# Life-size reception robot

**Who it is for**
- Hotels, museums and showrooms want a host who greets visitors and leads them to a room or an exhibit.
- They want a dressed, life-size female figure standing on a round base that drives and navigates by itself.
- We build 100 a year.

**Looks and behaviour**
- Height 1.5 to 1.9 m; wears ready-made women's clothes, size S, which staff can change.
- Turns its head at least 40° each way and nods at least 10° each way; eyes, lids and mouth move.
- Staff set the arms' pose; gestures aren't asked for. A 20 N tug at a hand does no damage.

**Moving about**
- Indoors, dry, on hard floors; turns on the spot within a 750 mm circle.
- At least 0.6 m/s; ramps of 1:12; door sills of 8 mm.
- Runs 7 h on a charge at 60 W average, from a 25.6 V supply.
- Charges on our present dock: two contacts 39 mm over the floor, 42 mm apart, at the rear.

**Safety**
- An 80 N push at shoulder height, from any side, doesn't tip it.
- With the base wedged, 200 N at the shoulders doesn't bend the frame.
- An 80 kg adult may step on the base's front.
- Stops within 250 mm when power is cut, and stays put on a ramp.
- Doesn't drive off stairs, or into glass or feet at speed.
- Emergency stop button to IEC 60947-5-1.

**Handling**
- Under 70 kg; splits into two loads of at most 45 kg.
- One person can push it with the power off, with 30 N or less.

**How we work**
- We are a service-robot builder with a metal shop and assembly benches.
- Runs this small get no steel injection tools.
- Two people at most lift anything.

---

## What the brief means in newtons

I plan for 60 kg, or 588 N.

- **Ramp:** 588 × 0.083 = 49 N. On 170 mm wheels that is 2.1 N m each.
- **Energy:** 60 W × 7 h = 420 Wh. A 25.6 V, 20 Ah iron-phosphate pack holds 512 Wh.
- **Push:** 80 N at 1,355 mm is 108 N m. The weight must balance this inside a small footprint, so this load sets the layout.

## A tall figure on a small circle

| Choice | Taken | Turned down | Why |
|---|---|---|---|
| Where the figure stands | In a foot well, on a deck 102 mm up | On a flat top over the wheels, at 205 mm | 14 kg raised by 103 mm lifts the whole centre of mass by 24 mm |
| Driven wheels | On the middle line, castors at four corners | At the rear, 150 mm back | The nose would sweep a radius of 310 + 150 = 460 mm; the brief allows 375 |
| Arm joints | Friction joints, set by hand | Motors | No gestures are asked for, and a motor would hold up to 2.3 N m all day |
| Head turn | Servo beside a hollow spindle | Servo straight under the head | The head's cable can run through the axis, and two bearings carry the head |

The bottom plate and deck are 8 mm steel, and the battery lies between the wheels. I estimate the centre of mass at 284 mm up and 13 mm behind the axle.

Two anti-tip wheels in front and two behind hang 1 mm over the floor, 245 mm from the axle. Backward, the weight balances 588 × 0.232 / 1.355 = 101 N at the shoulders, or about 95 N once the robot leans. A nylon glide at each side catches a sideways push.

## Wheels that keep their grip on a sill

Six rigid wheels would lift the driven pair whenever a castor climbs. Each hub motor therefore sits in a carrier on two 12 mm shafts, with 10 mm of travel up and 12 mm down. Long ball bushings carry the moment of the tyre, which stands 46 mm outboard. Two springs give 66 N each; with the wheel's own weight the tyre presses with 169 N. At a friction of 0.6 the pair grips with 2 × 169 × 0.6 = 203 N. I estimate that a 10 mm sill asks up to 160 N, which is 6.8 N m per wheel.

| Axis | Needs | Drive gives (rated / peak) |
|---|---|---|
| Wheel | 2.1 N m on the ramp, 6.8 on a sill | 5 / 12 N m |
| Head turn | about 0.2 N m, for 2.5 kg at a radius of 80 mm and 10 rad/s² | 1 / 2.9 N m |
| Nod | 1 N m when the 2.5 kg head's centre is 41 mm ahead of the axis | 1 / 2.9 N m |
| Jaw | about 0.25 N m to stretch the skin | 0.35 / 1.07 N m |
| Eyes, lids | bush friction | 0.07 / 0.2 N m each |

Spring-applied brakes of 4 N m close when their 24 V goes. They give 2 × 4 / 0.085 = 94 N, or 1.57 m/s². From 0.6 m/s, the drives' limit, that is 115 mm, plus 18 mm while the brakes close. Down a 1:12 ramp it would be 258 mm in all, so the robot slows to 0.5 m/s before each ramp on its map. A latching knob on the console lifts both brakes by cable, so a dead robot can be pushed.

## Stairs, glass and feet

The lidar looks out through a 25 mm groove round the front. It misses glass and low feet, so two sonars look level from the same groove. Near any echo the robot creeps at 0.12 m/s. A rubber safety edge on the front skirt then stops it at a touch.

Four infrared sensors look 30° down at the floor, 390 mm ahead and 400 mm behind. That is at least 235 mm before a castor gets there.

Visitors will step on the low front, so a 6 mm steel arc lies 0.4 mm under the cover. Midway over its longest span of 158 mm, 785 N gives 31 N m on 318 mm³, or 98 MPa in bending.

## A skeleton inside soft clothes

Legs and spine are 30 × 3 steel tube. With the base wedged, 200 N at the shoulders puts 119 N m into each leg at its cable hole, 1,190 mm lower. That gives 130 MPa, where the steel yields at 235.

Each shoulder is a brass ball pinched between steel plates by 975 N of disc springs. It slips at about 7 N m, three times what the arm's weight asks, so the pose holds, yet a tug moves the arm before it bends anything. The elbow is a clamped pair of lugs, and the wrist a smaller ball.

## Pieces and how they are made

| Pieces | Material | Process and what it asks |
|---|---|---|
| Chassis plates, castor bridges, spring towers | mild steel S235 | Laser cut, folded where needed; threads in the plates |
| Posts of the base | free-cutting steel 11SMnPb30 | Turned, tapped from both ends |
| Head plates, nod yoke, board shelf | aluminium 5052-H32 | Laser cut, folded where needed |
| Skeleton | mild steel S235 | Sawn tube, welded in a jig |
| Axle carriers, neck housing, pillars | aluminium 6061-T6 | Milled or turned, few clampings |
| Arm links | stainless steel 304 | Laser cut, sawn or turned |
| Shoulder balls, servo gear | brass C360 | Turned; the gear is hobbed |
| Shell, top cover, console | ABS | Vacuum formed; leaning walls, openings routed later |
| Skull, jaw, wheel arches, chest box | PA12 | Laser sintered; no tools |
| Eyeballs, irises | resin | Printed front up |
| Face, neck, hands | silicone | Cast in moulds with cores |
| Body and limb padding | foam | Moulded in halves that are glued round the frame; the feet in one piece |
| Rods, spring guides, anti-tip wheels | acetal | Cut or turned |

Motors, servos, castors, computers, sensors, battery, clothes and wig are bought. None of our own pieces needs a steel injection tool.

## One stop for seven drives

The pack leads to three fuses: 30 A for the drives, 7.5 A for electronics and 7.5 A for charging. The stop button breaks the coils of the drive relay and of both brakes. That cuts both wheels and all five servos, while the computers stay on.

Two sockets in the well's back wall serve the figure. Power and bus go up the left leg, USB up the right. One 4 mm cable passes through the neck spindle's 12 mm bushes to a board in the head.

## Building it and taking it apart

Castors, wheel units and posts go on the bottom plate, then the computers, battery, shell, deck, electronics and cover. The welded skeleton is bolted down and wired before the foam of legs and body is glued on. The neck drive and head come from the bench. Arms, face and clothes go on last.

The figure lifts off after two plugs and eight screws. The head comes off after the wig, the skull cap, one plug and seven screws. The collar camera pulls out so that staff can undress the figure.

## Verdict on each target

| Target | Verdict |
|---|---|
| Height; clothes | Met: 1,700 mm; size S |
| 750 mm turning circle | Met: 650 mm over the console's rear corners; to be measured again with the deeper edge, which may take all 750 |
| Under 70 kg; two loads | Weight met by estimate: 60 kg. Loads missed: base about 46 kg, figure 14; cut-outs in the base's steel plates must save 3 kg more than the new castors, side wheels and edge add, and cost 5% of the push limits; the base is then to be weighed |
| Speed; ramp | Met: 0.6 m/s on the level, as 0.7 would ask 72 mm of the safety edge, which has room for 65; 0.5 down a ramp; 2.1 of 5 N m |
| 8 mm sill | To be tested, with the side wheels in place; 160 of 203 N estimated for 10 mm |
| 7 h | Met on paper, with 82% of a new pack; one that has aged below that must be replaced |
| Dock; stop button | Dock met: contacts 39 mm up and 42 mm apart, at the rear. The stop button has its 22.3 mm hole; its certificate is to be checked |
| Head turn and nod; eyes, lids, mouth | Travel met: ±45° and ±15°; eyes ±25°, lids 45°, jaw 15°. That the nod servo can hold the head isn't shown until its balance is known |
| 80 N push | Met by estimate straight on: 95 N backward, 105 forward, 100 sideways; diagonal pushes are to be tested |
| 200 N, base wedged | Met in the legs; welds to be tested |
| 80 kg step | Missed: even in the middle the front castors bear about (785 + 588 − 338) / 2 = 518 N each, against 392, and one bears more at the corners. The plate is to be tested: it also twists, as it overhangs the line of its posts |
| 250 mm stop; hold on ramp | Stop met on the level, 115 + 18 = 133 mm. Down a 1:12 ramp 94 − 49 = 45 N are left, and 0.6 m/s would take 240 + 18 = 258 mm; at 0.5 m/s it takes 167 + 15 = 182 mm, to be tested. Hold met: 4 against 2.1 N m |
| Stairs, glass, feet | Missed for glass and feet that the sonars overlook, as the safety edge gives too little; else to be tested |
| 20 N tug | Metal links met: the joints slip, and at their stops the thinnest, the wrist's 6 mm neck, sees 20 × 0.184 = 3.7 N m, or 174 MPa, where 304 yields at 205; the hand's nylon core is to be tested |
| Hand push, power off | About 20 N estimated; to be tested |

Weak spots, of which only the battery's way out can stay:
- A sideways push of 80 N leans the figure by 6° before the glide lands. A wheel 1 mm over the floor must replace each glide, far enough ahead of the axle to climb a sill before the tyre does; room for it has to be found.
- A person on the step overloads the front castors, rated at 40 kg, and most of all at its corners. Each front one must bear a person plus its share of the robot, at most 785 + 588 − 338 = 1,035 N, or 106 kg. A castor for that load, still 74 mm high, and a bridge that carries it have to be worked out.
- The safety edge can't stop the robot from full speed. With 203 N of grip and speed cut to 0.6 m/s, or 0.5 down a ramp, it must give 53 mm plus the switch's delay; the turning circle has room for 65, squeezed rubber included, and the edge must stay below the drop sensors' view, so its fit and its stop are both to be tested.
- The battery comes out downward, so the base must be raised to change it. A stand, which isn't in the model yet, has to come with each robot. Two people set the base on it, without the figure: two rails, 200 mm high and 236 mm apart, bear the bottom plate on both sides of the 226 mm tray. A hand-cranked table between them holds the pack while it is unscrewed, and lowers it.
- The head's balance has to be checked, as nodding has little rated torque to spare. If the centre of the bowed head lies more than 41 mm ahead of the axis, it needs a counterweight or a stronger servo.

## Not yet safe to lean on or step on

The model that follows lacks the side wheels, stronger castors, deeper edge and plate cut-outs. All four hold up its release, as do the battery's stand and the head's balance.

design.py (build123d, millimetres) builds the pieces and their assembly, and ends with product, the parts list, where each made piece names the folder of its shop programs. Its other words: bodies: what moves as one, the first standing still; joins: how the copies of a body hold; joints: a tree, each at 0 in the pose drawn; stops: copies that meet at the end of a range; loops: pins that close a linkage; couples: gears, screws, belts and cables; rolls: how it runs on the floor; springs: their two ends; cables: drawn only; order: each copy with the way it comes from, and how far; show: about six seconds of the product at work; along: threaded on before the wire is fixed; slings: cloth or cord fast to two bodies; bends: pressed aside as the other moves; yearly: how many are made in a year; spec: the ratings, loads, sizes and flows of such a product; drives: what moves each axis. Part 1 of 5:

FILE: design.py
"""Life-size reception android on a round, self-navigating base. It faces -y; +x is its left."""

import math
from bisect import bisect
from functools import cache
from itertools import accumulate

from build123d import *


SIDES = (1, -1)  # left, right
UP = (Align.CENTER, Align.CENTER, Align.MIN)
DOWN = (Align.CENTER, Align.CENTER, Align.MAX)
CLEAR = {2: 2.4, 3: 3.4, 4: 4.5, 5: 5.5, 6: 6.6, 8: 9, 10: 10.5}  # clearance holes
PILOT = {2: 1.6, 2.2: 1.7, 2.9: 2.3}  # holes for thread-forming screws
PITCH = {2: 0.4, 3: 0.5, 4: 0.7, 5: 0.8, 6: 1, 8: 1.25, 10: 1.5, 12: 1}  # ISO coarse; M12 x 1 for sensors
LEAD_IN, GLUE_GAP, DOWEL_GRIP = 0.5, 0.1, 0.02


def mirrored(*points):
    """Each point, and its twin on the right."""
    return [(s * x, *rest) for x, *rest in points for s in SIDES]


def corners(dx, dy, x=0, y=0):
    return [(x + i * dx / 2, y + j * dy / 2) for j in (-1, 1) for i in SIDES]


# ---- Base covers
BASE_R, CLEARANCE, DRAFT = 300, 25, 3
SHELL_WALL, SHELL_R, SHELL_STEP_Z, LEDGE_Z, LEDGE_R, SHELL_EDGE = 2.6, 296, 49, 83, 262, 5
LIGHT_Z, LIGHT_H, LIGHT_T = 55, 12, 4
COVER_WALL, COVER_R, COVER_EDGE, COVER_SEAM = 2.6, 294, 22, 0.5
FRONT_Z, HUMP_Z, RAMP_Y, RAMP_BLEND = 150, 205, (-115, -40), 50
WELL_HALF, WELL_FRONT_R, WELL_BACK, WELL_CORNER, WELL_DRAFT, WELL_EDGE, WELL_ROOT = 140, 197, 142, 40, 4, 14, 5
GROOVE_H, GROOVE_HALF_ANGLE, GROOVE_END_R, GROOVE_PATH_R = 25, 60, 40, 326
LIDAR_NOTCH = (312, 4)  # over the lidar: the centre of its arc, ahead of the axle, and its height
GROOVE_WALL = ((64, -212), (259, -127))  # back wall of the lidar groove, from the lidar outward
GROOVE_ANGLE = (12, 30, 2)  # its section: foot, height, wall
SPEAKER_AT, GRILLE_D, GRILLE_HOLE = (200, 5), 56, 50
SPEAKER_D, SPEAKER_DROP, GRILLE_ARM = 42, 2, (3, 10, 35, 35, 12)  # wall, depth; degrees of root, arm and barb
SONAR_X, SONAR_Y, SONAR_D = 203, -74, 18
# Two more sonars look level and straight ahead from the back of the lidar groove, for glass and for feet under the lidar's plane
POD_AT, POD, POD_ROOM, POD_SCREWS, POD_PORT = (100, -222), (38, 12, GROOVE_H - 1), 22, mirrored((15, 6)), (0, 13, 13)
# Each pod's roof is the groove's ceiling as far as the cover's lip, so that no sound comes back from inside the cover
POD_ROOF_T, POD_ROOF_FLARE, POD_ROOF_GAP = 2, 15, 1.5
REAR_SONAR_Z, REAR_SONAR_ANGLES = 150, (55, 90, 125)
JACK_Y, JACK_Z, JACK_D = -42, 157, 12
HARNESS_X, HARNESS_Z, HARNESS_SOCKET_D, HARNESS_MOUTH, HARNESS_BACK = 86, 165, 19, -5, -12  # GX20 sockets for the figure's two plugs
CONSOLE_W, CONSOLE_Y, CONSOLE_H, CONSOLE_WALL, CONSOLE_FLOOR, CONSOLE_SEAM = 340, (166, 282), 78, 2.05, 5, 0.3
WALL_SCATTER = 0.05  # of a formed wall
CONSOLE_RIDGE = (328, 238, 262)  # width, front, back
CONSOLE_HOLES = {"stop": (0, 22.3), "switch": (60, 19), "charge": (-60, 16), "release": (95, 16)}  # x, diameter; IEC 60947-5-1 for the stop button
# A knob that latches when it is pulled lifts both wheel brakes by Bowden cables, without power; 20 N then push the robot
RELEASE_STROKE, RELEASE_DEPTH, RELEASE_STEM, RELEASE_SLIDER, RELEASE_KNOB = 12, 30, 6, (11, -22, -16), (26, 10, 17)
CLEAT, CLEAT_Y, CLEAT_PITCH = (116, 40, 14), 216, 24  # inner x, length, height
CONSOLE_SCREWS = corners(248, CLEAT_PITCH, 0, CLEAT_Y)
CONSOLE_PORT = (0, 210, 208, 76, 12)  # x, y and size of the service window over the base board and the driver
DOCK_Z, DOCK_ANGLES, DOCK_CONTACT = 39, (86, 94), (14, 4, 6)

# ---- Chassis
BOTTOM_T, DECK_T, PLATE_T, PLATE_R, SHEET_T = 8, 8, 6, 293, 3
EDGE_BREAK = 0.4  # on the bottom plate and the battery tray, where hands lift the base or change the pack
PLATE_TOP = CLEARANCE + BOTTOM_T
POST_D, POST_H = 16, 61
POSTS = mirrored((108, -95), (108, 105), (30, 252))
DECK_Z = PLATE_TOP + POST_H
DECK_TOP = DECK_Z + DECK_T
DECK_R, DECK_SIDE = 280, [(60, -224), (60, -207), (204, -144), (204, -122), (126, -110), (126, 102), (BASE_R, 102), (BASE_R, BASE_R)]
# A steel arc lies under the cover's low front, and carries whoever steps on it
STEP_R, STEP_HALF_ANGLE, STEP_TOP = (214, 267), 58, FRONT_Z - 3
STEP_Z = STEP_TOP - PLATE_T
STEP_POSTS, STEP_POST = mirrored((51, -216), (190, -140)), (12, STEP_Z - DECK_TOP, 5, 12)
# A longer beam is a stair, a shorter one a foot or a kerb. The front pair looks out through the lidar groove.
DROP_TILT, DROP_SPREAD, FRONT_DROP_R, REAR_DROP_R, DROP_D, DROP_TAIL, DROP_WINDOW_D = 30, 32, 249, 262, 12, 15, 16
HOLDER_FOOT, HOLDER_FOOT_Y, HOLDER_W, HOLDER_T, HOLDER_H = (42, 18), -6, 20, 4, 19
HOLDER_HOLES = mirrored((15, HOLDER_FOOT_Y))
# A hollow rubber safety edge is the front of the white band, and stands 10 ahead of the light ring. It switches after 1.5 at 25 N and gives 6 more.
# Within 300 of any echo the robot creeps at 0.12 m/s, and then stops in 5
BUMPER_Z, BUMPER_NOSE_Z, BUMPER_T, BUMPER_ARC, BUMPER_RUN_OUT = (CLEARANCE + 1, SHELL_STEP_Z - 1), 35, 10, 150, 45
SHELL_POSTS = mirrored(*[(274 * math.cos(math.radians(a)), 274 * math.sin(math.radians(a))) for a in (-19, 0, 19, 80)])
SHELL_POST_H = LEDGE_Z - SHELL_WALL - PLATE_TOP
DECK_POST, SHELL_POST = (POST_D, POST_H, 8, 14), (10, SHELL_POST_H, 4, 12)  # diameter, length, thread, its depth
COVER_SCREWS = mirrored((22, -110), (114, -40), (22, 118))
MAT_T, MAT_SLOT = 3, 24  # the floor shows through it between the shoes
WHEEL_D, WHEEL_W, TRACK, AXLE_D, AXLE_FLATS = 170, 50, 420, 16, 14
AXLE_Z, BRAKE, BRAKE_RELEASE = WHEEL_D / 2, (70, 20), (40, 18, 12)  # the hand release sits on the brake, and takes its cable at either end
BRAKE_RELEASE_AT = (0, BRAKE[0] / 2 + 4, WHEEL_W / 2 + BRAKE[1] - BRAKE_RELEASE[2] / 2)
# Each carrier runs on two long ball bushings. The tyre's offset and pull ask 7 of the 10.9 N m that each bears, and cost under 5 N of friction.
GUIDE_X, GUIDE_PITCH, GUIDE_D, GUIDE_H, GUIDE_THREAD, BUMP, DROOP = 164, 80, 12, 113, (6, 15), 10, 12
BUSH_D, BUSH_L, BUSH_PLAY, BUFFER = 21, 57, 0.04, (24, GUIDE_D + 0.2, 2)  # LM12LUU; the rubber washer is the lower stop
BUSH_Z = PLATE_TOP + BUFFER[2] + DROOP
CARRIER, TOWER_SPAN = (28, 110, 36), 120
CARRIER_TOP = AXLE_Z + AXLE_FLATS / 2 - 2
AXLE_L = TRACK / 2 - GUIDE_X + CARRIER[0] / 2 + 2
AXLE_SLOT, AXLE_SCREWS, AXLE_THREAD = (AXLE_D + 0.2, CARRIER_TOP - AXLE_Z + AXLE_FLATS / 2), [(0, -15), (0, 15)], (6, 16)
SPRING_WIRE, SPRING_D, SPRING_COILS, SPRING_FREE = 2.5, 28, 6, 70.5  # 4 N/mm, 66 N each as fitted: 169 N on each tyre, and the rest on the castors
SPRING_GUIDE_D, SPRING_SEAT_T, SPRING_GUIDE_BORE = 22, 2, GUIDE_D + 0.2
SPRING_GUIDE_L = PLATE_TOP + GUIDE_H - BUSH_Z - BUSH_L - BUMP
SPRING_FITTED = PLATE_TOP + GUIDE_H - SPRING_SEAT_T - CARRIER_TOP
# An arch shuts each wheel off from cables and electronics
ARCH_R, ARCH_W, ARCH_WALL, ARCH_EAR, ARCH_SCREWS = WHEEL_D / 2 + 3, WHEEL_W + 6, 2, (14, 4), [(38, -58), (38, 58)]
# The cables that pass it lie in clips: on the spring tower's top, on the bottom plate, and on the tower's back
CLIP, CLIP_WINDOW = (20, 14, 13), (16, 9)
LEVEL_CLIPS, UPRIGHT_CLIP = [(167, 0, PLATE_TOP + GUIDE_H + SHEET_T), (134, -70, PLATE_TOP), (134, 25, PLATE_TOP)], (GUIDE_X, TOWER_SPAN / 2 + SHEET_T, 120)
# The castors swivel as near the rim as the shell allows. To mount a sill of 10 the front pair takes 145 N and the rear pair 160; the tyres grip with 200.
CASTORS, CASTOR_D, CASTOR_H, CASTOR_TRAIL, CASTOR_HOLES, CASTOR_OPENING, CASTOR_MOUTH = corners(364, 336), 60, 74, 16, 36, 100, 64
# Two anti-tip wheels in front, under the middle of the step plate, and two behind hang 1 over the floor. They catch a push after 0.6 degrees,
# and it takes 95 N at the shoulders to tip the robot backward over them, 105 forward. A glide at each side, which clears a sill, holds 100.
TIP_WHEELS, TIP_WHEEL_W, TIP_GAP, TIP_AXLE_D, TIP_AXLE_L, TIP_AXLE_SCREWS = corners(144, 490), 14, 1, 12, 42, mirrored((15, 0))
TIP_AXLE_Z = PLATE_TOP + TIP_AXLE_D / 2
TIP_WHEEL_D, TIP_WHEEL_BORE, TIP_WHEEL_EDGE = 2 * (TIP_AXLE_Z - TIP_GAP), TIP_AXLE_D + 0.2, 2
GLIDES, GLIDE_D, GLIDE_H, GLIDE_FLOOR = mirrored((282, 20)), 20, CLEARANCE - 11, 4
BATTERY, BATTERY_SOCKET, BATTERY_SOCKET_AT = (180, 270, 58), (16, 8, 8), (54, 30)  # an XT60 in its rear face: width, height, depth; x, z
KEY_HOLE = 8
# The pack goes out downward, clamped to its tray by the guard. Window and tray are made of bars (width, front y, back y): for the pack, the guard's feet and the plug
BAY_WINDOW = [(BATTERY[0] + 2, -BATTERY[1] / 2 - 1, BATTERY[1] / 2 + 1), (222, -82, 82), (140, 0, 162)]
TRAY, TRAY_T, TRAY_SCREWS, M5_SINK = [(196, -156, 168), (226, -84, 84)], 4, corners(164, 292), 11.2  # ISO 10642
BATTERY_PAD, BATTERY_PAD_X = (20, 150, 2), 55  # foam of 3, squeezed by a third
LIDAR_Y, LIDAR_D, LIDAR_SCREWS = -248, 70, corners(40, 28)
HOST_AT, HOST = (0, 202), (84, 76, 40)
NAVIGATOR_AT, NAVIGATOR = (0, -176), (84, 56, 26)
DRIVER_AT, DRIVER = (0, 198), (130, 76, 30)
AMPLIFIER_AT, AMPLIFIER = (-136, 176), (44, 40, 18)
RELAY_AT, RELAY = (136, 176), (30, 28, 30)
FUSE_AT, FUSE = (193, 136), (56, 30, 22)
CONVERTER_AT, CONVERTER = (-193, 136), (64, 57, 22)
EAR, SOCKET_DEPTH = 10, 3  # of the bought boxes
BASE_BOARD, BOARD_T, BOARD_INSET, BOARD_LIFT = (150, 86), 1.6, 5, 6
SHELF_Y = 203
BASE_BOARD_HOLES = corners(BASE_BOARD[0] - 2 * BOARD_INSET, BASE_BOARD[1] - 2 * BOARD_INSET)
BASE_SOCKETS = {"supply": (52, 35), "relay": (28, 37), "stop": (0, 37), "middle sonar": (-16, 37), "light": (-29, 37), "dock": (-40, 35), "charger": (-50.5, 35), "pack": (-61, 35),
                "figure": (20, -37), "driver": (-4, -37), "host": (-22, -37), "navigator": (-38, -37), "amplifier": (-52, -37), "right brake": (34, -37), "left brake": (45, -37), "bumper": (56, -37),
                "left groove sonar": (-14, -11), "right groove sonar": (-14, -22),
                **{f"{hand} {sensor}": (x, y) for hand, x in (("left", 69), ("right", -69)) for sensor, y in (("front sonar", -21), ("front drop", -7), ("rear drop", 7), ("rear sonar", 21))}}
CASTOR_DIAGONAL, CLINCH_HOLE = CASTOR_HOLES / math.sqrt(2), 6.4
# Hat sections: clear span and height, width, foot, sheet, holes in the top (x, y, d), screw size and places along each foot
BRIDGE = dict(span=CASTOR_OPENING + 2, high=CASTOR_H - PLATE_TOP, wide=64, foot=20, t=SHEET_T, screw=5, at=(-18, 18),
              top=[(CASTOR_DIAGONAL * i, CASTOR_DIAGONAL * j, CLINCH_HOLE) for i, j in ((1, 0), (0, 1), (-1, 0), (0, -1))])
TOWER = dict(span=TOWER_SPAN, high=GUIDE_H, wide=30, foot=22, t=SHEET_T, screw=5, at=(-7, 7), top=[(s * GUIDE_PITCH / 2, 0, CLEAR[6]) for s in SIDES])
GUARD = dict(span=BAY_WINDOW[0][0], high=BATTERY[2] + BATTERY_PAD[2], wide=160, foot=16, t=2, screw=4, at=(-60, 60), top=[(0, y, 50) for y in (-40, 40)])
SHELF = dict(span=166, high=38, wide=92, foot=16, t=2, screw=4, at=(-32, 32), top=[(x, y, 4.2) for x, y in BASE_BOARD_HOLES])
RISER = dict(span=62, high=35, wide=44, foot=16, t=2, screw=4, at=(-13, 13), top=[(x, y, CLEAR[3]) for x, y in LIDAR_SCREWS] + [(0, 0, 14)])
FOOT_HOLE_INSET = 7

# ---- Skeleton
BODY_Y, LEG_X = 35, 65
FLANGE, FLANGE_HOLES = (104, 90), corners(84, 70)  # its screws stand clear of the shoe
LEG_D = SPINE_D = 30  # with the base held fast, a push of 200 N at the shoulders gives 130 MPa at the harness holes
ROUND_WALL, TUBE_WALL = 3, 2
LEG_Z, PELVIS_Z, PELVIS = DECK_TOP + PLATE_T, 900, (180, 40, 30)
GUSSET, BRACE_T, TUBE_CORNER, PORT_D = (28, 40), 4, 2.5, 14
PELVIS_PORTS, PELVIS_PORT_D = [(LEG_X, -1), (-LEG_X, -1), (0, 1)], LEG_D - 2 * ROUND_WALL  # flush with the tubes' bores
SHOULDER_X, SHOULDER_Z, BAR, BAR_HALF, PLUG_RIM, PLUG_L = 146, 1355, 25, 116, 4, 24
SPINE_Z, SPINE_TOP = PELVIS_Z + PELVIS[2], SHOULDER_Z - BAR / 2
CHEST_Z, CHEST_BOX, CHEST_WALL, CHEST_PORT = 1265, (96, 120, 43), 2, -38
LEG_TUBE, SPINE_TUBE = (LEG_D, PELVIS_Z - LEG_Z, HARNESS_Z - LEG_Z), (SPINE_D, SPINE_TOP - SPINE_Z, CHEST_Z + CHEST_PORT - SPINE_Z)
PLUG_D, PLUG_RIM_D = BAR - 2 * TUBE_WALL - 0.4, BAR - 1
CHEST_HOLLOW, EAR_HOLLOW, SHOULDER_ROOM = ((-40, 66), (1312, 1425), 42), ((-52, 80), (1360, 1425), 12), (80, 106, 150)
POCKET_DRAFT, OPEN_POCKET_DRAFT = 1.5, 3  # in the foam; the walls of the pockets that open at neck and armpit lean more
CHEST_Y = BODY_Y + SPINE_D / 2 + BRACE_T
CHEST_SCREWS, HATCH_SCREWS = corners(46, 60, 0, -17), corners(84, 108)
CHEST_BOARD, CHEST_BOARD_UP, CHEST_BOARD_Z = (80, 64), 12, 10
CHEST_BOARD_HOLES = corners(CHEST_BOARD[0] - 2 * BOARD_INSET, CHEST_BOARD[1] - 2 * BOARD_INSET)
CHEST_SOCKETS = {"base": (-22, -26), "power": (24, -26), "turn": (-23, 26), "head": (16, 18)}
BASE_PLUG_Z, CHEST_PLUG_Y, SOCKET_H, CABLE_BEND = 156.6, 72.6, 7, 3.5  # the mouths of the boards' sockets; bend radius in diameters

# ---- Arms
UPPER_ARM, FOREARM, ARM_D, ARM_WALL, LINK_T = 245, 220, 16, 2, 6
BALL_D, BALL_NECK, BALL_L, BALL_POCKET = 36, 14.5, 41, (16.5, 11)
BALL_STAND = SHOULDER_X - BAR_HALF - PLUG_RIM
BALL_SLOT, PLUG_DOG = (4, 3), (3.9, 2.5)  # width, depth: raising the arm can't undo the shoulder bolt
CHEEK_R, CHEEK_GAP, CHEEK_HOLE, CHEEK_SCREW_R, CHEEK_STEM = 31, 23, 25, 23, 34
# The inner cheek is open at the top for the ball's neck, so a pull of 20 N at the hand spreads the arm and bends nothing.
# The outer cheek tapers into a slot in the arm's tube, and bears 40 N m.
CHEEK_NOTCH, SPREAD, CHEEK_TAPER, TUBE_SLOT = 90, 70, (22, -20), (LINK_T + 0.2, 18)
CHEEK_SINK = BALL_D * math.sqrt(2) - CHEEK_GAP  # a 90 degree seat that touches the ball
# Disc springs DIN 2093 A16 and A10, pressed to three quarters of their travel: outside, bore, sheet, height
ELBOW_DISC, CHEEK_DISC, CHEEK_DISCS = (16, 8.2, 0.9, 1), (10, 5.2, 0.5, 0.56), 5  # five in series under each cheek screw give 325 N over 0.95
CHEEK_STACK = CHEEK_DISCS * CHEEK_DISC[3]
LUG_R, LUG_STEM, STEM_W, TANG, TANG_W, ELBOW_BORE, WASHER_T = 27, 32, 18, 14, 10, 8.2, 1.6
ELBOW_RANGE, ELBOW_TWIST, STOP_R, STOP_D, FRICTION = 120, 38, 18, 8, (24, 1.5)  # the disc spring's 1000 N hold 2.7 N m; forearm and hand ask 0.8
STOP_SEAT = STOP_D - DOWEL_GRIP
WRIST_BALL, WRIST_NECK, WRIST_STAND, PALM_GAP, PALM_HEEL = 16, 6, 22, 0.6, -25
WRIST_COLLAR, WRIST_SPIGOT, WRIST_FLAT, WRIST_CONE = 3, (11.7, 14), 7.5, 45
PALM_CORE, PALM_W, PALM_SCREW = [(11, 3), (11, -10), (5, -26), (4, -38), (4.8, -38.3), (3, -52)], 24, (3.3, 6, -14)  # its back (x, z) with a barb for the skin; seat, y and z of the pinch screws
# Pose of each arm: forward, spread and twist at the shoulder; elbow; droop and bend at the wrist
POSE = {1: (2, 5, 4, 64, 20, 38), -1: (5, 5, 0, 66, 22, 32)}
HAND_ROWS = [(-94, 6, 5, 33, 3), (-88, 9, 8, 37, 3), (-65, 11, 9, 37, 3), (-40, 13, 12, 33, 2.6), (-18, 15, 15, 25, 2.4), (-3, 16, 16, 22, 2.2)]  # z, back, palm, half width, fullness
FINGERS = [(-26, -82, -29, -150, 7.6), (-8.5, -82, -9.5, -159, 7.8), (9, -82, 10, -152, 7.6), (26, -82, 29, -135, 7), (-20, -38, -53, -92, 9)]  # root y, z; tip y, z; radius
UPPER_PAD_ROWS = [(-209, 18, 18), (-185, 27, 28), (-110, 30, 34), (-40, 29, 39), (0, 27, 41), (20, 24, 35), (33, 17, 23), (40, 6, 8)]  # z, half width, half depth
ARMPIT = (-8, -CHEEK_R - 6, 46)  # the pad is cut away toward the body from this x, and above this z; half its depth
FOREARM_PAD_ROWS = [(-198, 15, 18), (-170, 18, 22), (-110, 25, 28), (-62, 27, 28), (-36, 18, 18)]

# ---- Neck and head mechanism
NECK_BASE_Z = SHOULDER_Z + BAR / 2
# The servo stands in a milled slot and the pillars in milled seats, which hold the gears' centres within 0.13; their backlash allows 0.3
NECK_SEAT, NECK_SEAT_D, NECK_SEAT_PLAY, SERVO_SLOT_PLAY, PILLAR_END = 1.5, 8, 0.05, 0.15, 3
NECK_FLOOR = NECK_BASE_Z + BRACE_T - NECK_SEAT
NECK_SCREWS, NECK_EAR, RIVET_NUT = [(68, 0), (-40, 0)], 18, (7, 11)  # the whole neck drive lifts out after these two
BUS_SERVO, BUS_DISC, BUS_HOLES = (25, 45, 32), (20, 5), corners(18, 10, 0, 23.5)
DISC_HOLES, DISC_PILOT, NECK_BASE = corners(10, 10), 5, (82, 72)
GEAR_MODULE, GEAR_TEETH, GEAR_W, BACKLASH = 1.25, 32, 8, 0.12
GEAR_CENTRES = GEAR_MODULE * GEAR_TEETH
TURN_SERVO_SCREWS = [(x + GEAR_CENTRES, y) for x, y in BUS_HOLES]
GEAR_Z = NECK_FLOOR + BUS_SERVO[2] + BUS_DISC[1]
GEAR_HUB, GEAR_NOSE_D = (34, 10), 23.5
NECK_BEARING, SMALL_BEARING = (20, 23.8, 32, 7), (3, 5.2, 10, 4)  # 6804 and 623: bore, inner ring, outside, width
# The idler bearing is pressed into the yoke up to its flange, and stays there. A shoulder screw slides through it into a reamed hole of the head plate.
IDLER_BEARING, IDLER_FLANGE = (5, 6.6, 10, 4), (11.6, 0.8)  # MF105
PIVOT_SHOULDER, PIVOT_HEAD, PIVOT_THREAD = (IDLER_BEARING[0] - 0.02, 10), (8, 3), (3, 5)  # diameter and length of each
HOUSING_Z, HOUSING_D, HOUSING_FLANGE, HOUSING_LIP, BEARING_GAP = 1426, 42, (68, 5), (29, 3), 8
HOUSING_H, HOUSING_SEAT = HOUSING_LIP[1] + 2 * NECK_BEARING[3] + BEARING_GAP, NECK_BEARING[2] - 0.02  # N7
NECK_PILLAR, BEARING_SPACER = (NECK_SEAT_D, HOUSING_Z + NECK_SEAT - NECK_FLOOR, 4, 10), (NECK_BEARING[2] - 0.2, HOUSING_LIP[0], BEARING_GAP)
PILLARS = [(28.5 * math.cos(math.radians(a)), 28.5 * math.sin(math.radians(a))) for a in (60, 120, 240, 300)]
NECK_PORT, NECK_WAY = (0, 24, 16), 12  # and the bore of its grommet and of the spindle's bushes
SPINDLE_Z, SPINDLE_BORE, SPINDLE_FLAT, SPINDLE_SHOULDER = GEAR_Z - GEAR_HUB[1], 14, 9.3, 2
NECK_PLATE = (46, 5)
LINER_SEAT_Z, LINER_SCREWS, LINER_LUG, LINER_LUG_T = HOUSING_Z + HOUSING_FLANGE[1], [(0, 29), (0, -29)], 9, 3
YOKE_Z = HOUSING_Z + HOUSING_H + SPINDLE_SHOULDER + NECK_PLATE[1]
SPINDLE_L, GEAR_L, SPINDLE_END_D = YOKE_Z - SPINDLE_Z, HOUSING_Z + HOUSING_LIP[1] - SPINDLE_Z, NECK_BEARING[0] - 0.06
SPINDLE_SEAT = SPINDLE_L - GEAR_L
YOKE_SCREWS = corners(18, 30)
YOKE_SPAN, YOKE_W, YOKE_TOP_R, YOKE_SHOULDER, YOKE_PORT = 42, 44, 13, 18, 16
NOD_Z, NOD_STOP_R, NOD_STOP, STOP_PIN_D = 1500, 18, 20, 4
STOP_PIN_SEAT, IDLER_SEAT, JAW_SEAT = STOP_PIN_D - DOWEL_GRIP, IDLER_BEARING[2] - 0.01, SMALL_BEARING[2] + 0.2  # the jaw's bearings are bonded
NOD_STOP_AT, NOD_SLOT_W, STOP_NUT_HOLE = (BODY_Y, NOD_Z - NOD_STOP_R), 5.6, 4.2  # a like shoulder screw in each head plate runs in the yoke's slots
HEAD_PLATE_X, HEAD_PLATE_T = BUS_SERVO[2] / 2, 2
HEAD_PLATE_OUT = HEAD_PLATE_X + HEAD_PLATE_T
HEAD_PLATE = [(27, 1476), (43, 1476), (51, 1490), (51, 1530), (88, 1552), (88, 1620), (62, 1657), (22, 1657), (-7, 1630), (-7, 1565), (4, 1536), (19, 1524), (19, 1490)]  # y, z
JAW_AT, JAW_SERVO_AT, JAW_CRANK, JAW_X, JAW_T = (12, 1540), (45, 1570), 16, 29, 4
JAW_ARM = [(14, 1533), (8, 1547), (-30, 1530), (-44, 1504), (-28, 1496), (-20, 1519)]  # y, z
CHIN_TOP, CHIN_BACK, SKULL_BOTTOM = 1513, -27, 1526
CHIN_RELIEF_R, CHIN_RELIEF_TOP = 69, 1496  # the chin cup's floor is cut back round the neck, and clears it with the head bowed and the mouth wide open
LIP_PAD_W, UPPER_LIP_Z, LOWER_LIP_Z = 18, 1521.5, 1518.5  # pads behind the lips; the mouth's corners stay free to stretch
# Studs of the face skin stand in sockets round the eyes and at both lips (x, y of the tip, z). A magnet in each stud and one under it hold with 6 N.
SKULL_STUDS, JAW_STUD = mirrored((31, -50, 1610), (22, -52, 1562), (44, -38, 1560)) + [(0, -57, 1528.5)], (0, -55.5, 1511.5)
STUD_D, STUD_BOSS, MAGNET = 9, (13, 3.5), (6, 2)
PALATE_W, TEETH_Y, TEETH_R, TEETH_Z, THROAT_TOP = 40, -38, 17, 1519, 1536
JAW_CRANK_ANGLE = 125
JAW_SLEEVE = (5, 3.1, JAW_X - HEAD_PLATE_OUT)
# The head's four servos and the neck's cable plug into a board under the skull cap
HEAD_BOARD, HEAD_BOARD_AT, HEAD_BOARD_HOLES, STANDOFF = (52, 36), (56, 1569), mirrored((21, 0)), (4.2, 3, 8)
HEAD_SOCKETS = {"neck": (2, -12), "nod": (-8, 0), "jaw": (0, 12), "eyes": (12, 12), "lids": (-12, 12)}
HEAD_STANDOFFS = [(HEAD_BOARD_AT[0] - x, HEAD_BOARD_AT[1] + y) for x, y in HEAD_BOARD_HOLES]
SPACERS = [JAW_AT, (62, 1546), (78, 1606), (58, 1634)]
HEAD_SPACER, HEAD_PORT = (6, 2 * HEAD_PLATE_X, 3, 10), (56, 1600, 20)
STANDARD_CUT, STANDARD_HOLES = (20.5, 41), corners(10, 48, 0, 10)  # standard servo
MICRO_CUT, MICRO_HOLES = (12.6, 23.4), [(0, -9), (0, 20)]  # micro servo
EYE_X, EYE_Y, EYE_Z, EYE_R, EYE_CRANK, EYE_SERVO_Y = 31, -40, 1585, 15, 20, 0
IRIS_D, IRIS_SEAT, LID_GAP = 13, 11.5, 0.6
LID_R, LID_T, LID_EDGES, LID_CRANK, LID_CRANK_ANGLE, LID_SERVO_AT = EYE_R + LID_GAP, 1, (19, 85), 14, 95, (22, 1618)
CARRIER_T, CARRIER_SCREWS = 4, [(-1, 1591), (17, 1591)]
CROSSBAR_Y, TONGUE_W, PIVOT_D, EYE_LEVER_DROP, LID_LEVER_X = -20, 7, 2, 9, 7
PIVOT_BUSH = (4, PIVOT_D + 0.03, 3)  # bonded in line on their pin; the lids rock 0.12 at the eyes
BUSH_SEAT = PIVOT_BUSH[0] + GLUE_GAP
BRACKET_SCREWS, BRACKET_T, BRACKET_W = mirrored((12.5, -16)), 2, 7.5
LEVER_WINDOW, CAP_VENTS = (26, 20, 4), mirrored((32, 1580), (32, 1625))
LINK_PIN, ROD_W, ROD_T, ROD_PLAY = (3, 2.5), 8, 2, 0.25
SKULL_SCREWS, TONGUE_END, CAP_SCREW_X = [(30, 1649), (48, 1649)], 66, 7

# ---- Figure. Rows are z, half width, front y, back y, fullness (2 is an ellipse)
SKIN_T, SKULL_T, MASK_Y, HEAD_MID, NECK_ROOM = 2.5, 2, 22, 25, 44
BARB, LIP_W, NECK_WINDOW = 0.8, 2, 22  # catches, the face skin's lip over the skull's rim, and the notch for the nod axis' screws under the hair
HEAD_ROWS = [(1483, 15, -47, 50, 1.9), (1486, 25, -54, 58, 1.8), (1492, 35, -58, 66, 1.8), (1500, 45, -59, 72, 1.8), (1510, 53, -60, 78, 1.85), (1522, 59, -62, 84, 1.95),
             (1540, 65, -62, 94, 2.2), (1560, 69, -60, 105, 2.5), (1585, 71, -58, 112, 2.6), (1606, 72, -61, 116, 2.5), (1630, 70, -60, 114, 2.4),
             (1650, 64, -52, 105, 2.3), (1668, 51, -36, 88, 2.1), (1680, 33, -14, 66, 2), (1685, 15, 7, 44, 2)]
NOSE_ROWS = [(1532, 0, 8), (1537, 2.5, 8), (1541, 10, 8), (1546, 14.5, 8.5), (1551, 14.5, 8.5), (1561, 10.5, 8), (1575, 6, 7.5), (1588, 3, 8), (1606, 0, 10)]  # z, height, half width
# Swellings of the face: x, z, half width, reach up, reach down, height
FEATURES = mirrored((11, 1544, 4.5, 5.5, 3.6, 5), (5.5, 1524.5, 8, 4, 2.6, 4), (4.5, 1516.5, 9, 2.8, 4.2, 4), (33, 1555, 18, 16, 22, 3)) + [(0, 1495, 13, 9, 8, 3)]
EYE_OPENING = [(-13, -2), (-7, 3.8), (1, 5.8), (9, 4.4), (14, 0.8), (8, -3.8), (0, -5), (-7, -4)]  # outward and up from the eye's centre
BROW = [(14, 1601.5, 1604.5), (26, 1602.5, 1606), (40, 1602.5, 1605.5), (51, 1599.5, 1600.5)]  # x, lower z, upper z
MOUTH_Z, MOUTH = 1520.6, (30, 1.2)
SOCKET_R = LID_R + LID_T + LID_GAP
WIG_ROWS = [(1310, 40, 90, 140, 2.2), (1360, 86, 40, 148, 2.6), (1420, 112, -8, 150, 2.8), (1460, 107, -26, 146, 2.7), (1520, 103, -46, 143, 2.5), (1580, 99, -70, 136, 2.4),
            (1620, 93, -79, 129, 2.4), (1650, 84, -76, 117, 2.3), (1675, 69, -62, 98, 2.3), (1690, 51, -41, 76, 2.2), (1697, 29, -17, 51, 2), (1700, 7, 9, 25, 2)]
WIG_OPENING = [(6, 1648), (-14, 1639), (-35, 1619), (-50, 1592), (-58, 1560), (-56, 1520), (-52, 1484), (-72, 1400),
               (66, 1400), (48, 1480), (54, 1520), (63, 1560), (59, 1595), (45, 1625), (25, 1643)]  # x, z round the face
WIG_FALL = [(-90, 1470), (-20, 1436), (40, 1427), (90, 1418), (119, 1375), (126, 1290)]  # y, z: where the hair lies over shoulders and back
NAPE_ROWS = [(1400, 150, -50, 118, 2.3), (1440, 72, -26, 96, 2.1), (1470, 54, -20, 91, 2), (1510, 50, -16, 87, 2), (1560, 48, -15, 85, 2)]  # the room round the neck
WIG_LOCKS, WIG_RIPPLE, PARTING_X = 22, 1.6, 6
PARTING, PARTING_V = [(-78, 1638), (-57, 1673), (-20, 1690), (25, 1694), (80, 1694)], (56, 18)  # y, z along its floor; width and height of its V
TORSO_ROWS = [(860, 134, -35, 110, 2.6), (900, 142, -48, 126, 2.5), (950, 141, -55, 130, 2.4), (1020, 122, -55, 115, 2.3), (1085, 100, -50, 100, 2.3), (1135, 100, -50, 100, 2.3),
              (1180, 104, -61, 102, 2.4), (1220, 110, -82, 106, 2.6), (1260, 114, -94, 111, 2.8), (1300, 116, -82, 114, 2.7), (1345, 118, -58, 112, 2.5),
              (1380, 119, -38, 104, 2.4), (1402, 114, -26, 97, 2.3), (1418, 92, -17, 90, 2.2), (1434, 60, -10, 83, 2.1), (1452, 43, -5, 77, 2),
              (1475, 39, -4, 74, 2), (1500, 40, -5, 75, 2), (1514, 38, -3, 73, 2)]
FOAM_TOP, BIB_Z, BIB_HALF, BIB_LAP = 1412, 1362, 60, 8
LEG_ROWS = [(215, 24, 6, 64, 2), (260, 26, 6, 66, 2), (400, 43, -8, 92, 2), (470, 43, -10, 86, 2), (540, 44, -18, 78, 2), (680, 57, -28, 96, 2.1), (860, 64, -34, 108, 2.3)]
FOOT_ROWS = [(-152, 7, 5, 13), (-135, 21, 4, 22), (-100, 33, 4, 34), (-70, 32, 14, 58), (-35, 28, 36, 98), (-10, 27, 46, 122), (15, 26, 48, 122), (30, 19, 52, 108), (35, 15, 60, 92)]  # y from the leg, half width, sole, instep
SHOE_T, SHOE_LINE, HEEL = 3.5, [(-92, 140), (-88, 32), (-55, 44), (-10, 82), (50, 94), (50, 140)], (36, 40)
SOLE_Z, FOOT_BACK = DECK_TOP + COVER_WALL + MAT_T, 24

# ---- Costume
CLOTH_T, BAND_T = 1, 2
EASE = SKIN_T + CLOTH_T
SASH_Z, HEM_Z, HEM_H, COLLAR_Z, COLLAR_TOP = 1088, 1135, 27, 1438, 1464
SASH_PLAN = [(47, -50, 93), (100, -5, 67), (100, 72, 53), (37, 100, 118)]  # corners of its left half, and their radii
NECKLINE = [(-47, 1470), (-42, 1450), (6, 1370), (38, 1450), (42, 1470)]  # x, z
LAPEL = [(-78, 1445), (-30, 1372), (18, 1305), (50, 1240), (56, 1150), (80, 1150), (80, 1250), (56, 1310), (36, 1340), (52, 1385), (70, 1445)]
TOP_LAPEL = [*LAPEL[:7], (50, 1307), (24, 1338), NECKLINE[2], (-30, 1470), (-78, 1470)]  # the right front lies over the left
# Folds of the bodice, from the shoulder to the bust and from there to the waist: x, z of both ends, half width, height
BODICE_FOLDS = [(-98, 1386, -38, 1300, 9, 3), (-39, 1288, -92, 1210, 8, 5), (-42, 1276, -60, 1165, 7, 5), (-30, 1284, 50, 1175, 8, 5), (0, 1286, 48, 1215, 7, 3)]
CAMERA_AT, CAMERA_Y, CAMERA_D, CAMERA_STEM = (24, 1352), -66, 16, 6
# The camera's stem is a keyed plug. It latches in a socket on a post of the skeleton, and is pulled out to undress the figure
CAMERA_STEM_L, CAMERA_FLAT, CAMERA_LATCH, CAMERA_SOCKET = 36, 2.4, (30, 3, 0.3), (9.9, 24)  # the latch's place on the stem, length and height
CAMERA_POST, CAMERA_PORT_D = (14, 68, 16), 8
CAMERA_STAND = BODY_Y - BAR / 2 - CAMERA_Y
CAMERA_GAP = CAMERA_STAND - CAMERA_POST[1]
SKIRT_ROWS = [(122, -130, 116, -146, 124, 3.2), (160, -135, 126, -148, 128, 3.2), (212, -141, 134, -144, 134, 3), (262, -164, 143, -138, 146, 2.6), (360, -197, 150, -130, 156, 2.3),
              (450, -205, 151, -122, 160, 2.3), (600, -194, 151, -110, 160, 2.3), (740, -180, 151, -98, 156, 2.4), (850, -168, 152, -84, 152, 2.4), (930, -160, 152, -75, 147, 2.4),
              (1000, -141, 138, -68, 132, 2.3), (1050, -119, 118, -60, 114, 2.3), (SASH_Z, -101.8, 101.8, -51.8, 101.8, 2.3)]  # z, right x, left x, front y, back y, fullness
# Pleats: degrees from the front at the hem and at the waist, half width in degrees, depth
PLEATS = [(-52, -44, 5, -17), (-40, -33, 5, 9), (-44, -4, 4, 9), (-22, 4, 9, -13), (6, 14, 4, -9), (16, 22, 6, 9), (36, 40, 7, -7), (-66, -58, 4, 8), (-74, -68, 4, -8), (58, 60, 5, 6),
          (118, 122, 6, -8), (145, 140, 6, -9), (170, 166, 6, -8), (-162, -166, 6, -9), (-138, -140, 6, -8), (-116, -120, 6, -8)]
# Sleeves: z, then the outline in plan (outward, y) from the back, round the outside to the front tip, and home along the body
SLEEVE_CAP = [(1190, 168, 92, 204, 76, 218, 32, 208, -14, 178, -42, 138, -48, 120, -22, 118, 12, 119, 46, 132, 80),
              (1250, 162, 92, 197, 76, 210, 35, 202, -4, 176, -30, 138, -32, 108, -14, 100, 16, 102, 50, 124, 82),
              (1320, 154, 92, 188, 76, 199, 37, 192, 0, 168, -21, 132, -24, 100, -12, 88, 18, 90, 54, 116, 86),
              (1370, 146, 88, 180, 73, 191, 37, 184, 4, 160, -14, 126, -18, 94, -8, 80, 20, 82, 54, 108, 82),
              (1394, 132, 78, 164, 64, 175, 37, 168, 12, 146, -3, 116, -7, 88, 1, 74, 22, 76, 53, 100, 75),
              (1409, 108, 66, 130, 57, 140, 37, 134, 19, 117, 9, 96, 6, 76, 12, 66, 26, 68, 50, 86, 64),
              (1425, 66, 52, 74, 47, 78, 37, 75, 27, 69, 22, 60, 21, 52, 24, 47, 31, 48, 44, 56, 51)]
SLEEVE_ROWS = {
    -1: [(750, 208, 104, 232, 70, 222, -10, 158, -116, 46, -188, -66, -184, 0, -130, 120, -96, 186, -12, 194, 60),
         (880, 202, 102, 228, 70, 220, -12, 158, -118, 42, -196, -74, -186, -8, -108, 108, -82, 176, -12, 184, 60),
         (960, 194, 100, 224, 70, 220, -12, 156, -122, 40, -200, -80, -184, -14, -94, 98, -72, 164, -12, 172, 60),
         (1030, 184, 98, 220, 72, 222, -8, 158, -118, 40, -196, -74, -180, -10, -94, 84, -66, 138, -12, 148, 62),
         (1075, 178, 96, 216, 74, 224, 0, 166, -106, 58, -180, -44, -166, 8, -96, 82, -54, 120, -4, 134, 66),
         (1112, 174, 95, 212, 75, 224, 12, 182, -78, 98, -140, 18, -134, 48, -80, 96, -36, 117, 12, 130, 72),
         (1150, 170, 94, 208, 76, 222, 24, 200, -38, 152, -78, 100, -80, 100, -44, 113, -6, 118, 32, 130, 78)] + SLEEVE_CAP,
    1: [(730, 200, 96, 232, 62, 240, -16, 186, -112, 116, -166, 66, -154, 84, -114, 138, -70, 172, -6, 176, 56),
        (850, 198, 100, 230, 66, 232, -16, 180, -114, 92, -168, 14, -146, 54, -102, 124, -66, 168, -8, 174, 58),
        (960, 192, 100, 224, 70, 226, -14, 170, -114, 76, -172, -10, -140, 34, -88, 108, -64, 158, -10, 166, 60),
        (1030, 184, 98, 220, 72, 224, -8, 166, -110, 72, -168, -14, -136, 26, -84, 90, -58, 136, -10, 146, 62),
        (1075, 178, 96, 216, 74, 224, 0, 172, -94, 86, -152, 8, -130, 36, -80, 88, -46, 120, 0, 134, 66),
        (1112, 174, 95, 212, 75, 224, 12, 186, -66, 116, -116, 54, -110, 68, -66, 102, -28, 117, 14, 130, 72),
        (1150, 170, 94, 208, 76, 222, 24, 200, -36, 156, -72, 108, -72, 104, -40, 114, -4, 118, 32, 130, 78)] + SLEEVE_CAP}
# Folds: place round the outline (0 to 10) at the cuff and at the shoulder, half width, depth
SLEEVE_FOLDS = [(1.5, 1.9, 0.16, 6), (2.3, 2.2, 0.16, 8), (3.1, 2.3, 0.13, 7), (3.6, 3.0, 0.13, 8), (4.2, 3.7, 0.14, 6), (0.6, 0.9, 0.2, 4)]
# Cuff bands and seams: height at the centre line, tilt about y and x. The lining hangs out below each cuff; the left band doubles back along its hem.
CUFF_HEMS, CUFF_H = {-1: [(875, 0, -5)], 1: [(958, 39, -2), (748, -5, 0)]}, 46
SLEEVE_SEAM, SEAM_W = {-1: (1112, -15, -6), 1: (1092, 11, -2)}, 3
LINING_HEM = {-1: [(-260, 880), (-218, 866), (-204, 812), (-182, 804), (-116, 848), (-14, 864), (100, 888)], 1: [(-40, 750), (260, 776)]}  # x, z


# ======== Sculpted bodies ========

def between(rows, at):
    """The row at a place, on curves that pass through the given rows and never overshoot them."""
    k = min(max(bisect([r[0] for r in rows], at) - 1, 0), len(rows) - 2)
    h = rows[k + 1][0] - rows[k][0]
    t = min(max((at - rows[k][0]) / h, 0), 1)

    def rate(j, i):
        j = min(max(j, 0), len(rows) - 2)
        return (rows[j + 1][i] - rows[j][i]) / (rows[j + 1][0] - rows[j][0])

    def slope(j, i):
        p, q = rate(j - 1, i), rate(j, i)
        return 2 * p * q / (p + q) if p * q > 0 else 0

    return [(1 + 2 * t) * (1 - t) ** 2 * rows[k][i] + t * (1 - t) ** 2 * h * slope(k, i) + t * t * (3 - 2 * t) * rows[k + 1][i] + t * t * (t - 1) * h * slope(k + 1, i)
            for i in range(1, len(rows[0]))]


def stations(rows, step, low=None, high=None):
    """Places of a body's sections, evenly spaced along its surface: a loft through uneven ones bulges."""
    low, high = rows[0][0] if low is None else low, rows[-1][0] if high is None else high
    fine = [(at, *between(rows, at)) for at in (low + (high - low) * k / 300 for k in range(301))]
    run = [0, *accumulate(math.hypot(b[0] - a[0], 0.7 * max(abs(v - u) for u, v in zip(a[1:], b[1:]))) for a, b in zip(fine, fine[1:]))]
    count, places = round(run[-1] / step), [(s, row[0]) for s, row in zip(run, fine)]
    return [between(places, run[-1] * k / count)[0] for k in range(count + 1)]


def turns(count):
    """Degrees from the front, once round from the middle of the back."""
    return [360 * k / count - 180 for k in range(count)]


def oval(angle, x0, x1, y0, y1, n, mid):
    """The point of a superellipse that is widest at y = mid, so many degrees from its front."""
    s, c = math.sin(math.radians(angle)), math.cos(math.radians(angle))
    r = (abs(s) ** n + abs(c) ** n) ** (-1 / n)
    return (x0 + x1) / 2 + (x1 - x0) / 2 * r * s, mid - (mid - y0 if c > 0 else y1 - mid) * r * c


def bell(u):
    return math.exp(-u * u)


def lofted(rings, grow=0.0, past=0.0, closed=False, axis=Vector(0, 0, 1)):
    """A smooth solid through rings of points, grown along its normals. Its flat ends move out by past, or grow too if they are closed."""
    wires, last = [], len(rings) - 1
    for j, ring in enumerate(rings):
        points = []
        for i, p in enumerate(ring):
            normal = (ring[(i + 1) % len(ring)] - ring[i - 1]).cross(rings[min(j + 1, last)][i] - rings[max(j - 1, 0)][i]).normalized()
            across = normal - axis * normal.dot(axis)
            shift = normal * grow if closed else across * grow / max(across.length**2, 0.08)
            if j in (0, last):
                shift += axis * ((grow if closed else past) * (1 if j else -1) - shift.dot(axis))
            points.append(p + shift)
        wires.append(Wire([Edge.make_spline(points, periodic=True, parameters=list(range(len(points) + 1)))]))
    return Solid.make_loft(wires)


def upright(rows, heights, angles, mid):
    """Rings of a body that is the same on its left and right."""
    rings = []
    for z in heights:
        half, front, back, n = between(rows, z)
        rings.append([Vector(*oval(a, -half, half, front, back, n, mid), z) for a in angles])
    return rings


def block(x=(-500, 500), y=(-500, 500), z=(-500, 2000)):
    return Solid.make_box(x[1] - x[0], y[1] - y[0], z[1] - z[0], Plane((x[0], y[0], z[0])))


def rod(d, start, end):
    way = Vector(end) - Vector(start)
    return Solid.make_cylinder(d / 2, way.length, Plane(start, z_dir=way))


def from_front(outline, y, smooth=()):
    """A prism of an outline (x, z) from far in front back to y. smooth: the corners between which the outline is curved."""
    with BuildPart() as prism:
        with BuildSketch(Plane.XZ.offset(-y)):
            with BuildLine():
                if smooth:
                    for a, b in zip(smooth, [*smooth[1:], len(outline)]):
                        Spline(*[*outline, outline[0]][a:b + 1])
                else:
                    Polyline(*outline, close=True)
            make_face()
        extrude(amount=400, dir=(0, -1, 0))
    return prism.part


@cache
def head_form(grow):
    """The head without its features: the inside of the skin, and the skull."""
    return lofted(upright(HEAD_ROWS, stations(HEAD_ROWS, 7), turns(28), HEAD_MID), grow, closed=True)


def face_depth(x, y, z):
    """Where the skin lies in front of the plain head: nose, lips, cheeks, chin and the swell over each eye."""
    height, half = between(NOSE_ROWS, z)
    y -= height * bell(x / half)
    y -= sum(h * bell((x - fx) / w) * bell((z - fz) / (up if z > fz else down)) for fx, fz, w, up, down, h in FEATURES)
    over_eye = EYE_Y - SOCKET_R - 1 + ((abs(x) - EYE_X) ** 2 + (z - EYE_Z) ** 2) / (2 * (LID_R + LID_T))
    return y - 1.5 * math.log1p(math.exp((y - over_eye) / 1.5))


@cache
def face_form():
    heights = stations(HEAD_ROWS, 2.5)
    angles = [a * (0.28 + 0.72 * (a / 180) ** 2) for a in turns(64)]
    rings = upright(HEAD_ROWS, heights, angles, HEAD_MID)
    return lofted([[Vector(p.X, face_depth(*p), p.Z) if p.Y < 0 else p for p in ring] for ring in rings])


def eye_outline(side, points):
    return [(side * (EYE_X + u), EYE_Z + v) for u, v in points]


def ball(r, at):
    return Pos(at) * Solid.make_sphere(r)


@cache
def neck_room():
    """The head clears the neck's rounded top as it turns, and the throat as it nods."""
    with BuildPart() as room:
        with BuildSketch(Plane.YZ):
            Circle(NECK_ROOM)
            Rectangle(2 * NECK_ROOM, 60, align=(Align.CENTER, Align.MAX))
            split(bisect_by=Plane.YZ)
        revolve(axis=Axis.Z)
    return Pos(0, BODY_Y, NOD_Z) * Rot(X=-13) * room.part


@cache
def face_hollows():
    """All that is open inside and through the face skin."""
    with BuildPart() as mouth:
        with BuildSketch(Plane.XZ.offset(30)):
            with Locations((0, MOUTH_Z)):
                SlotOverall(*MOUTH)
        extrude(amount=60)
    sockets = [Pos(s * EYE_X, EYE_Y, EYE_Z) * Rot(Z=90) * Solid.make_sphere(SOCKET_R) for s in SIDES]
    openings = [from_front(eye_outline(s, EYE_OPENING), EYE_Y, (0, 4)) for s in SIDES]
    rim = MASK_Y - LIP_W
    studs = [rod(STUD_D, (x, y, z), (x, y - 20, z)) for x, y, z in SKULL_STUDS + [JAW_STUD]]
    return [(head_form(-SKIN_T) & block(y=(-500, rim))) - studs, head_form(-SKIN_T - BARB) & block(y=(rim - 1, 500)), neck_room(), *sockets, *openings, mouth.part]


@cache
def torso_form(grow, low=TORSO_ROWS[0][0], high=TORSO_ROWS[-1][0], past=0):
    heights = stations(TORSO_ROWS, 14, low, high)
    return lofted(upright(TORSO_ROWS, heights, turns(30), BODY_Y), grow, past)


def neck_form(grow, past=0):
    return torso_form(grow, BIB_Z - 17, past=past)

def bodice_fold(x, z):
    """How far the folds lift the cloth off the chest."""
    lift = 0
    for x0, z0, x1, z1, half, height in BODICE_FOLDS:
        run = complex(x1 - x0, z1 - z0)
        at = complex(x - x0, z - z0) / run
        lift += height * bell(at.imag * abs(run) / half) * math.sin(math.pi * min(max(at.real, 0), 1))
    return lift


@cache
def bodice_form(grow, past=0):
    angles = [a * (0.55 + 0.45 * (a / 180) ** 2) for a in turns(72)]
    rings = upright(TORSO_ROWS, stations(TORSO_ROWS, 9, HEM_Z, 1475), angles, BODY_Y)
    return lofted([[p - Vector(0, bodice_fold(p.X, p.Z) * (p.Y < 0), 0) for p in ring] for ring in rings], EASE + grow, past)


@cache
def leg_form():
    return Pos(0, -BODY_Y) * lofted(upright(LEG_ROWS, stations(LEG_ROWS, 40), turns(14), BODY_Y))


def pad_form(rows):
    rows = [(z, half, -deep, deep, 2) for z, half, deep in rows]
    return lofted(upright(rows, stations(rows, 10), turns(14), 0))


@cache
def foot_form(grow):
    rings = []
    for y in stations(FOOT_ROWS, 11):
        half, sole, instep = between(FOOT_ROWS, y)
        section = [oval(-a, -half, half, sole, instep, 2.6, (sole + instep) / 2) for a in turns(18)]
        rings.append([Vector(x, y, z) for x, z in section])
    return lofted(rings, grow, closed=True, axis=Vector(0, 1, 0))


@cache
def skirt_form(grow):
    rings, hem = [], SKIRT_ROWS[0][0]
    for z in stations(SKIRT_ROWS, 36):
        up, row, ring = (z - hem) / (SASH_Z - hem), between(SKIRT_ROWS, z), []
        for a in turns(90):
            x, y = oval(a, *row, BODY_Y)
            pleat = sum(depth * bell((a - low - (high - low) * up) / half) for low, high, half, depth in PLEATS)
            ring.append(Vector(x, y + math.copysign(1, y - BODY_Y) * pleat * min(1, 4 * (1 - up), 0.5 + 2 * up), z))
        rings.append(ring)
    return lofted(rings, grow, CLOTH_T)


def round_the(points, u):
    """The point of a closed curve through the given points, u points along from the first."""
    k, t = int(u // 1), u % 1
    a, b, c, d = (points[(k + i) % len(points)] for i in (-1, 0, 1, 2))
    return b + ((c - a) * t + (a * 2 - b * 5 + c * 4 - d) * t**2 + (b * 3 - a - c * 3 + d) * t**3) / 2


@cache
def sleeve_rings(side):
    rows, rings = SLEEVE_ROWS[side], []
    for z in stations(rows, 24):
        row, up, ring = between(rows, z), (z - rows[0][0]) / (rows[-1][0] - rows[0][0]), []
        outline = [complex(side * x, y) for x, y in zip(row[::2], row[1::2])]
        for u in [(2 - side * k / 7) % 10 for k in range(70)]:
            along = round_the(outline, u + 0.2) - round_the(outline, u - 0.2)
            fold = sum(depth * bell((u - low - (high - low) * up) / half) for low, high, half, depth in SLEEVE_FOLDS)
            point = round_the(outline, u) + 1j * side * along / abs(along) * fold * min(1, max(0, 2.6 * (0.94 - up)))
            ring.append(Vector(point.real, point.imag, z))
        rings.append(ring)
    return rings


@cache
def sleeve_form(side, grow):
    return lofted(sleeve_rings(side), grow, grow)


def slab(hem, height):
    level, about_y, about_x = hem
    return Pos(0, -150, level) * Rot(about_x, about_y, 0) * block(z=(0, height))


def camera_way(d=CAMERA_STEM + 1, front=-120):
    return rod(d, (CAMERA_AT[0], front, CAMERA_AT[1]), (CAMERA_AT[0], 10, CAMERA_AT[1]))


def lean(height, degrees=DRAFT):
    return height * math.tan(math.radians(degrees))


@cache
def shell_form(inset, below=0):
    """The lower shell as a solid: bumper band, seat of the light ring, and ledge."""
    step_r, rise = BASE_R - lean(SHELL_STEP_Z - CLEARANCE), LIGHT_Z - 1
    with BuildPart() as form:
        with BuildSketch(Plane.XZ) as section:
            Polygon((0, CLEARANCE - below), (BASE_R + lean(below) - inset, CLEARANCE - below), (step_r - inset, SHELL_STEP_Z - inset / 4), (SHELL_R - inset, rise - inset / 4),
                    (SHELL_R - lean(LEDGE_Z - rise) - inset, LEDGE_Z - inset), (0, LEDGE_Z - inset), align=None)
            fillet(section.vertices().group_by(Axis.Y)[-1].sort_by(Axis.X)[-1], SHELL_EDGE - inset)
        revolve(axis=Axis.Z)
    return form.part


def well_plan(grow):
    with BuildSketch() as plan:
        Circle(WELL_FRONT_R + grow)
        Rectangle(2 * BASE_R, BASE_R, align=(Align.CENTER, Align.MIN))
        with Locations((0, WELL_BACK + grow)):
            Rectangle(2 * (WELL_HALF + grow), 2 * BASE_R, align=(Align.CENTER, Align.MAX), mode=Mode.INTERSECT)
        fillet(plan.vertices(), WELL_CORNER + grow)
    return plan.sketch


RAMP_ANGLE = math.degrees(math.atan2(HUMP_Z - FRONT_Z, RAMP_Y[1] - RAMP_Y[0]))


@cache
def cover_form(inset, below=0):
    """The top cover as a solid: a low front deck that rises into shoulders over the wheels, round the foot well."""
    bottom, floor, slide = LEDGE_Z - below, DECK_TOP + COVER_WALL - inset, lean(inset, RAMP_ANGLE / 2)
    plan = well_plan(inset)
    with BuildPart() as well:
        extrude(Plane.XY.offset(floor) * plan, amount=HUMP_Z)
        draft(well.faces().filter_by(Plane.XY, reverse=True), Plane.XY.offset(floor), -WELL_DRAFT)
        fillet(well.edges().group_by(Axis.Z)[0], WELL_ROOT + inset)
    with BuildPart() as form:
        with Locations(Pos(0, 0, bottom) * Rot(Z=90)):
            Cone(COVER_R + lean(below) - inset, COVER_R + lean(below - HUMP_Z) - inset, HUMP_Z, align=UP)
        with BuildSketch(Plane.YZ) as side:
            Polygon((-2 * BASE_R, 0), (2 * BASE_R, 0), (2 * BASE_R, HUMP_Z - inset), (RAMP_Y[1] + slide, HUMP_Z - inset), (RAMP_Y[0] + slide, FRONT_Z - inset), (-2 * BASE_R, FRONT_Z - inset), align=None)
            fillet(side.vertices().sort_by_distance((RAMP_Y[0], FRONT_Z))[0], RAMP_BLEND + inset)
            fillet(side.vertices().sort_by_distance((RAMP_Y[1], HUMP_Z))[0], RAMP_BLEND - inset)
        extrude(amount=2 * BASE_R, both=True, mode=Mode.INTERSECT)
        fillet([e for e in form.edges() if min((e @ 0).Z, (e @ 1).Z) > FRONT_Z - 5 and math.hypot((e @ 0.5).X, (e @ 0.5).Y) > LEDGE_R], COVER_EDGE - inset)
        add(well.part, mode=Mode.SUBTRACT)
        walls = [f for f in form.faces() if abs(f.normal_at().Z - math.sin(math.radians(WELL_DRAFT))) < 0.005]
        fillet([e for f in walls for e in f.edges() if min((e @ 0).Z, (e @ 1).Z) > FRONT_Z - 5], WELL_EDGE - inset)
    return form.part


@cache
def console_form(inset, below=0):
    """The rear console as a solid: a long slope toward the figure, and a steep control face behind."""
    ridge_w, ridge_front, ridge_back = CONSOLE_RIDGE
    with BuildPart() as form:
        for z in (-below, CONSOLE_H - inset):
            sides = [a + (b - a) * z / CONSOLE_H + way * inset * math.hypot(1, (b - a) / CONSOLE_H)
                     for a, b, way in ((CONSOLE_W / 2, ridge_w / 2, -1), (CONSOLE_Y[0], ridge_front, 1), (CONSOLE_Y[1], ridge_back, -1))]
            with BuildSketch(Plane.XY.offset(z)):
                with Locations((0, (sides[1] + sides[2]) / 2)):
                    Rectangle(2 * sides[0], sides[2] - sides[1])
        loft(ruled=True)
        fillet(form.edges().filter_by(lambda e: e.center().Z > 1), 12 - inset)
    return form.part


# ======== Covers of the base ========

def facing(at, normal):
    """The place of a panel fitting, whose z points out of the panel."""
    return Plane(at, z_dir=normal).location


def on_drum(r, z, angle):
    a = math.radians(angle)
    return facing((r * math.cos(a), r * math.sin(a), z), (math.cos(a), math.sin(a), lean(1)))


WELL_FLOOR, WELL_WALL = DECK_TOP + COVER_WALL, COVER_WALL + lean(COVER_WALL, WELL_DRAFT)
CONSOLE_Z = HUMP_Z + CONSOLE_FLOOR + CONSOLE_SEAM
SONARS = [Pos(s * SONAR_X, SONAR_Y, FRONT_Z + lean(SONAR_Y - RAMP_Y[0], RAMP_ANGLE)) * Rot(X=RAMP_ANGLE) for s in SIDES]
SONARS += [on_drum(COVER_R - lean(REAR_SONAR_Z - LEDGE_Z), REAR_SONAR_Z, a) for a in REAR_SONAR_ANGLES]
JACK = facing((WELL_HALF + lean(JACK_Z - WELL_FLOOR, WELL_DRAFT), JACK_Y, JACK_Z), (-1, 0, lean(1, WELL_DRAFT)))
HARNESS_SOCKETS = [facing((s * HARNESS_X, WELL_BACK + lean(HARNESS_Z - WELL_FLOOR, WELL_DRAFT), HARNESS_Z), (0, -1, lean(1, WELL_DRAFT))) for s in SIDES]
DROP_WINDOW_Z = DECK_TOP + HOLDER_H - lean(COVER_R - COVER_WALL - REAR_DROP_R, DROP_TILT)
DROP_WINDOWS = [on_drum(COVER_R - lean(DROP_WINDOW_Z - LEDGE_Z), DROP_WINDOW_Z, 90 - s * DROP_SPREAD) for s in SIDES]
COVER_FITTINGS = [(SONARS, SONAR_D), ([JACK], JACK_D), (HARNESS_SOCKETS, HARNESS_SOCKET_D), (DROP_WINDOWS, DROP_WINDOW_D)]
DOCK_CONTACTS = [on_drum(BASE_R - lean(DOCK_Z - CLEARANCE), DOCK_Z, a) for a in DOCK_ANGLES]
LIGHT_LEAD, LIGHT_LEAD_D = on_drum(SHELL_R, LIGHT_Z + LIGHT_H / 2, 90), 5
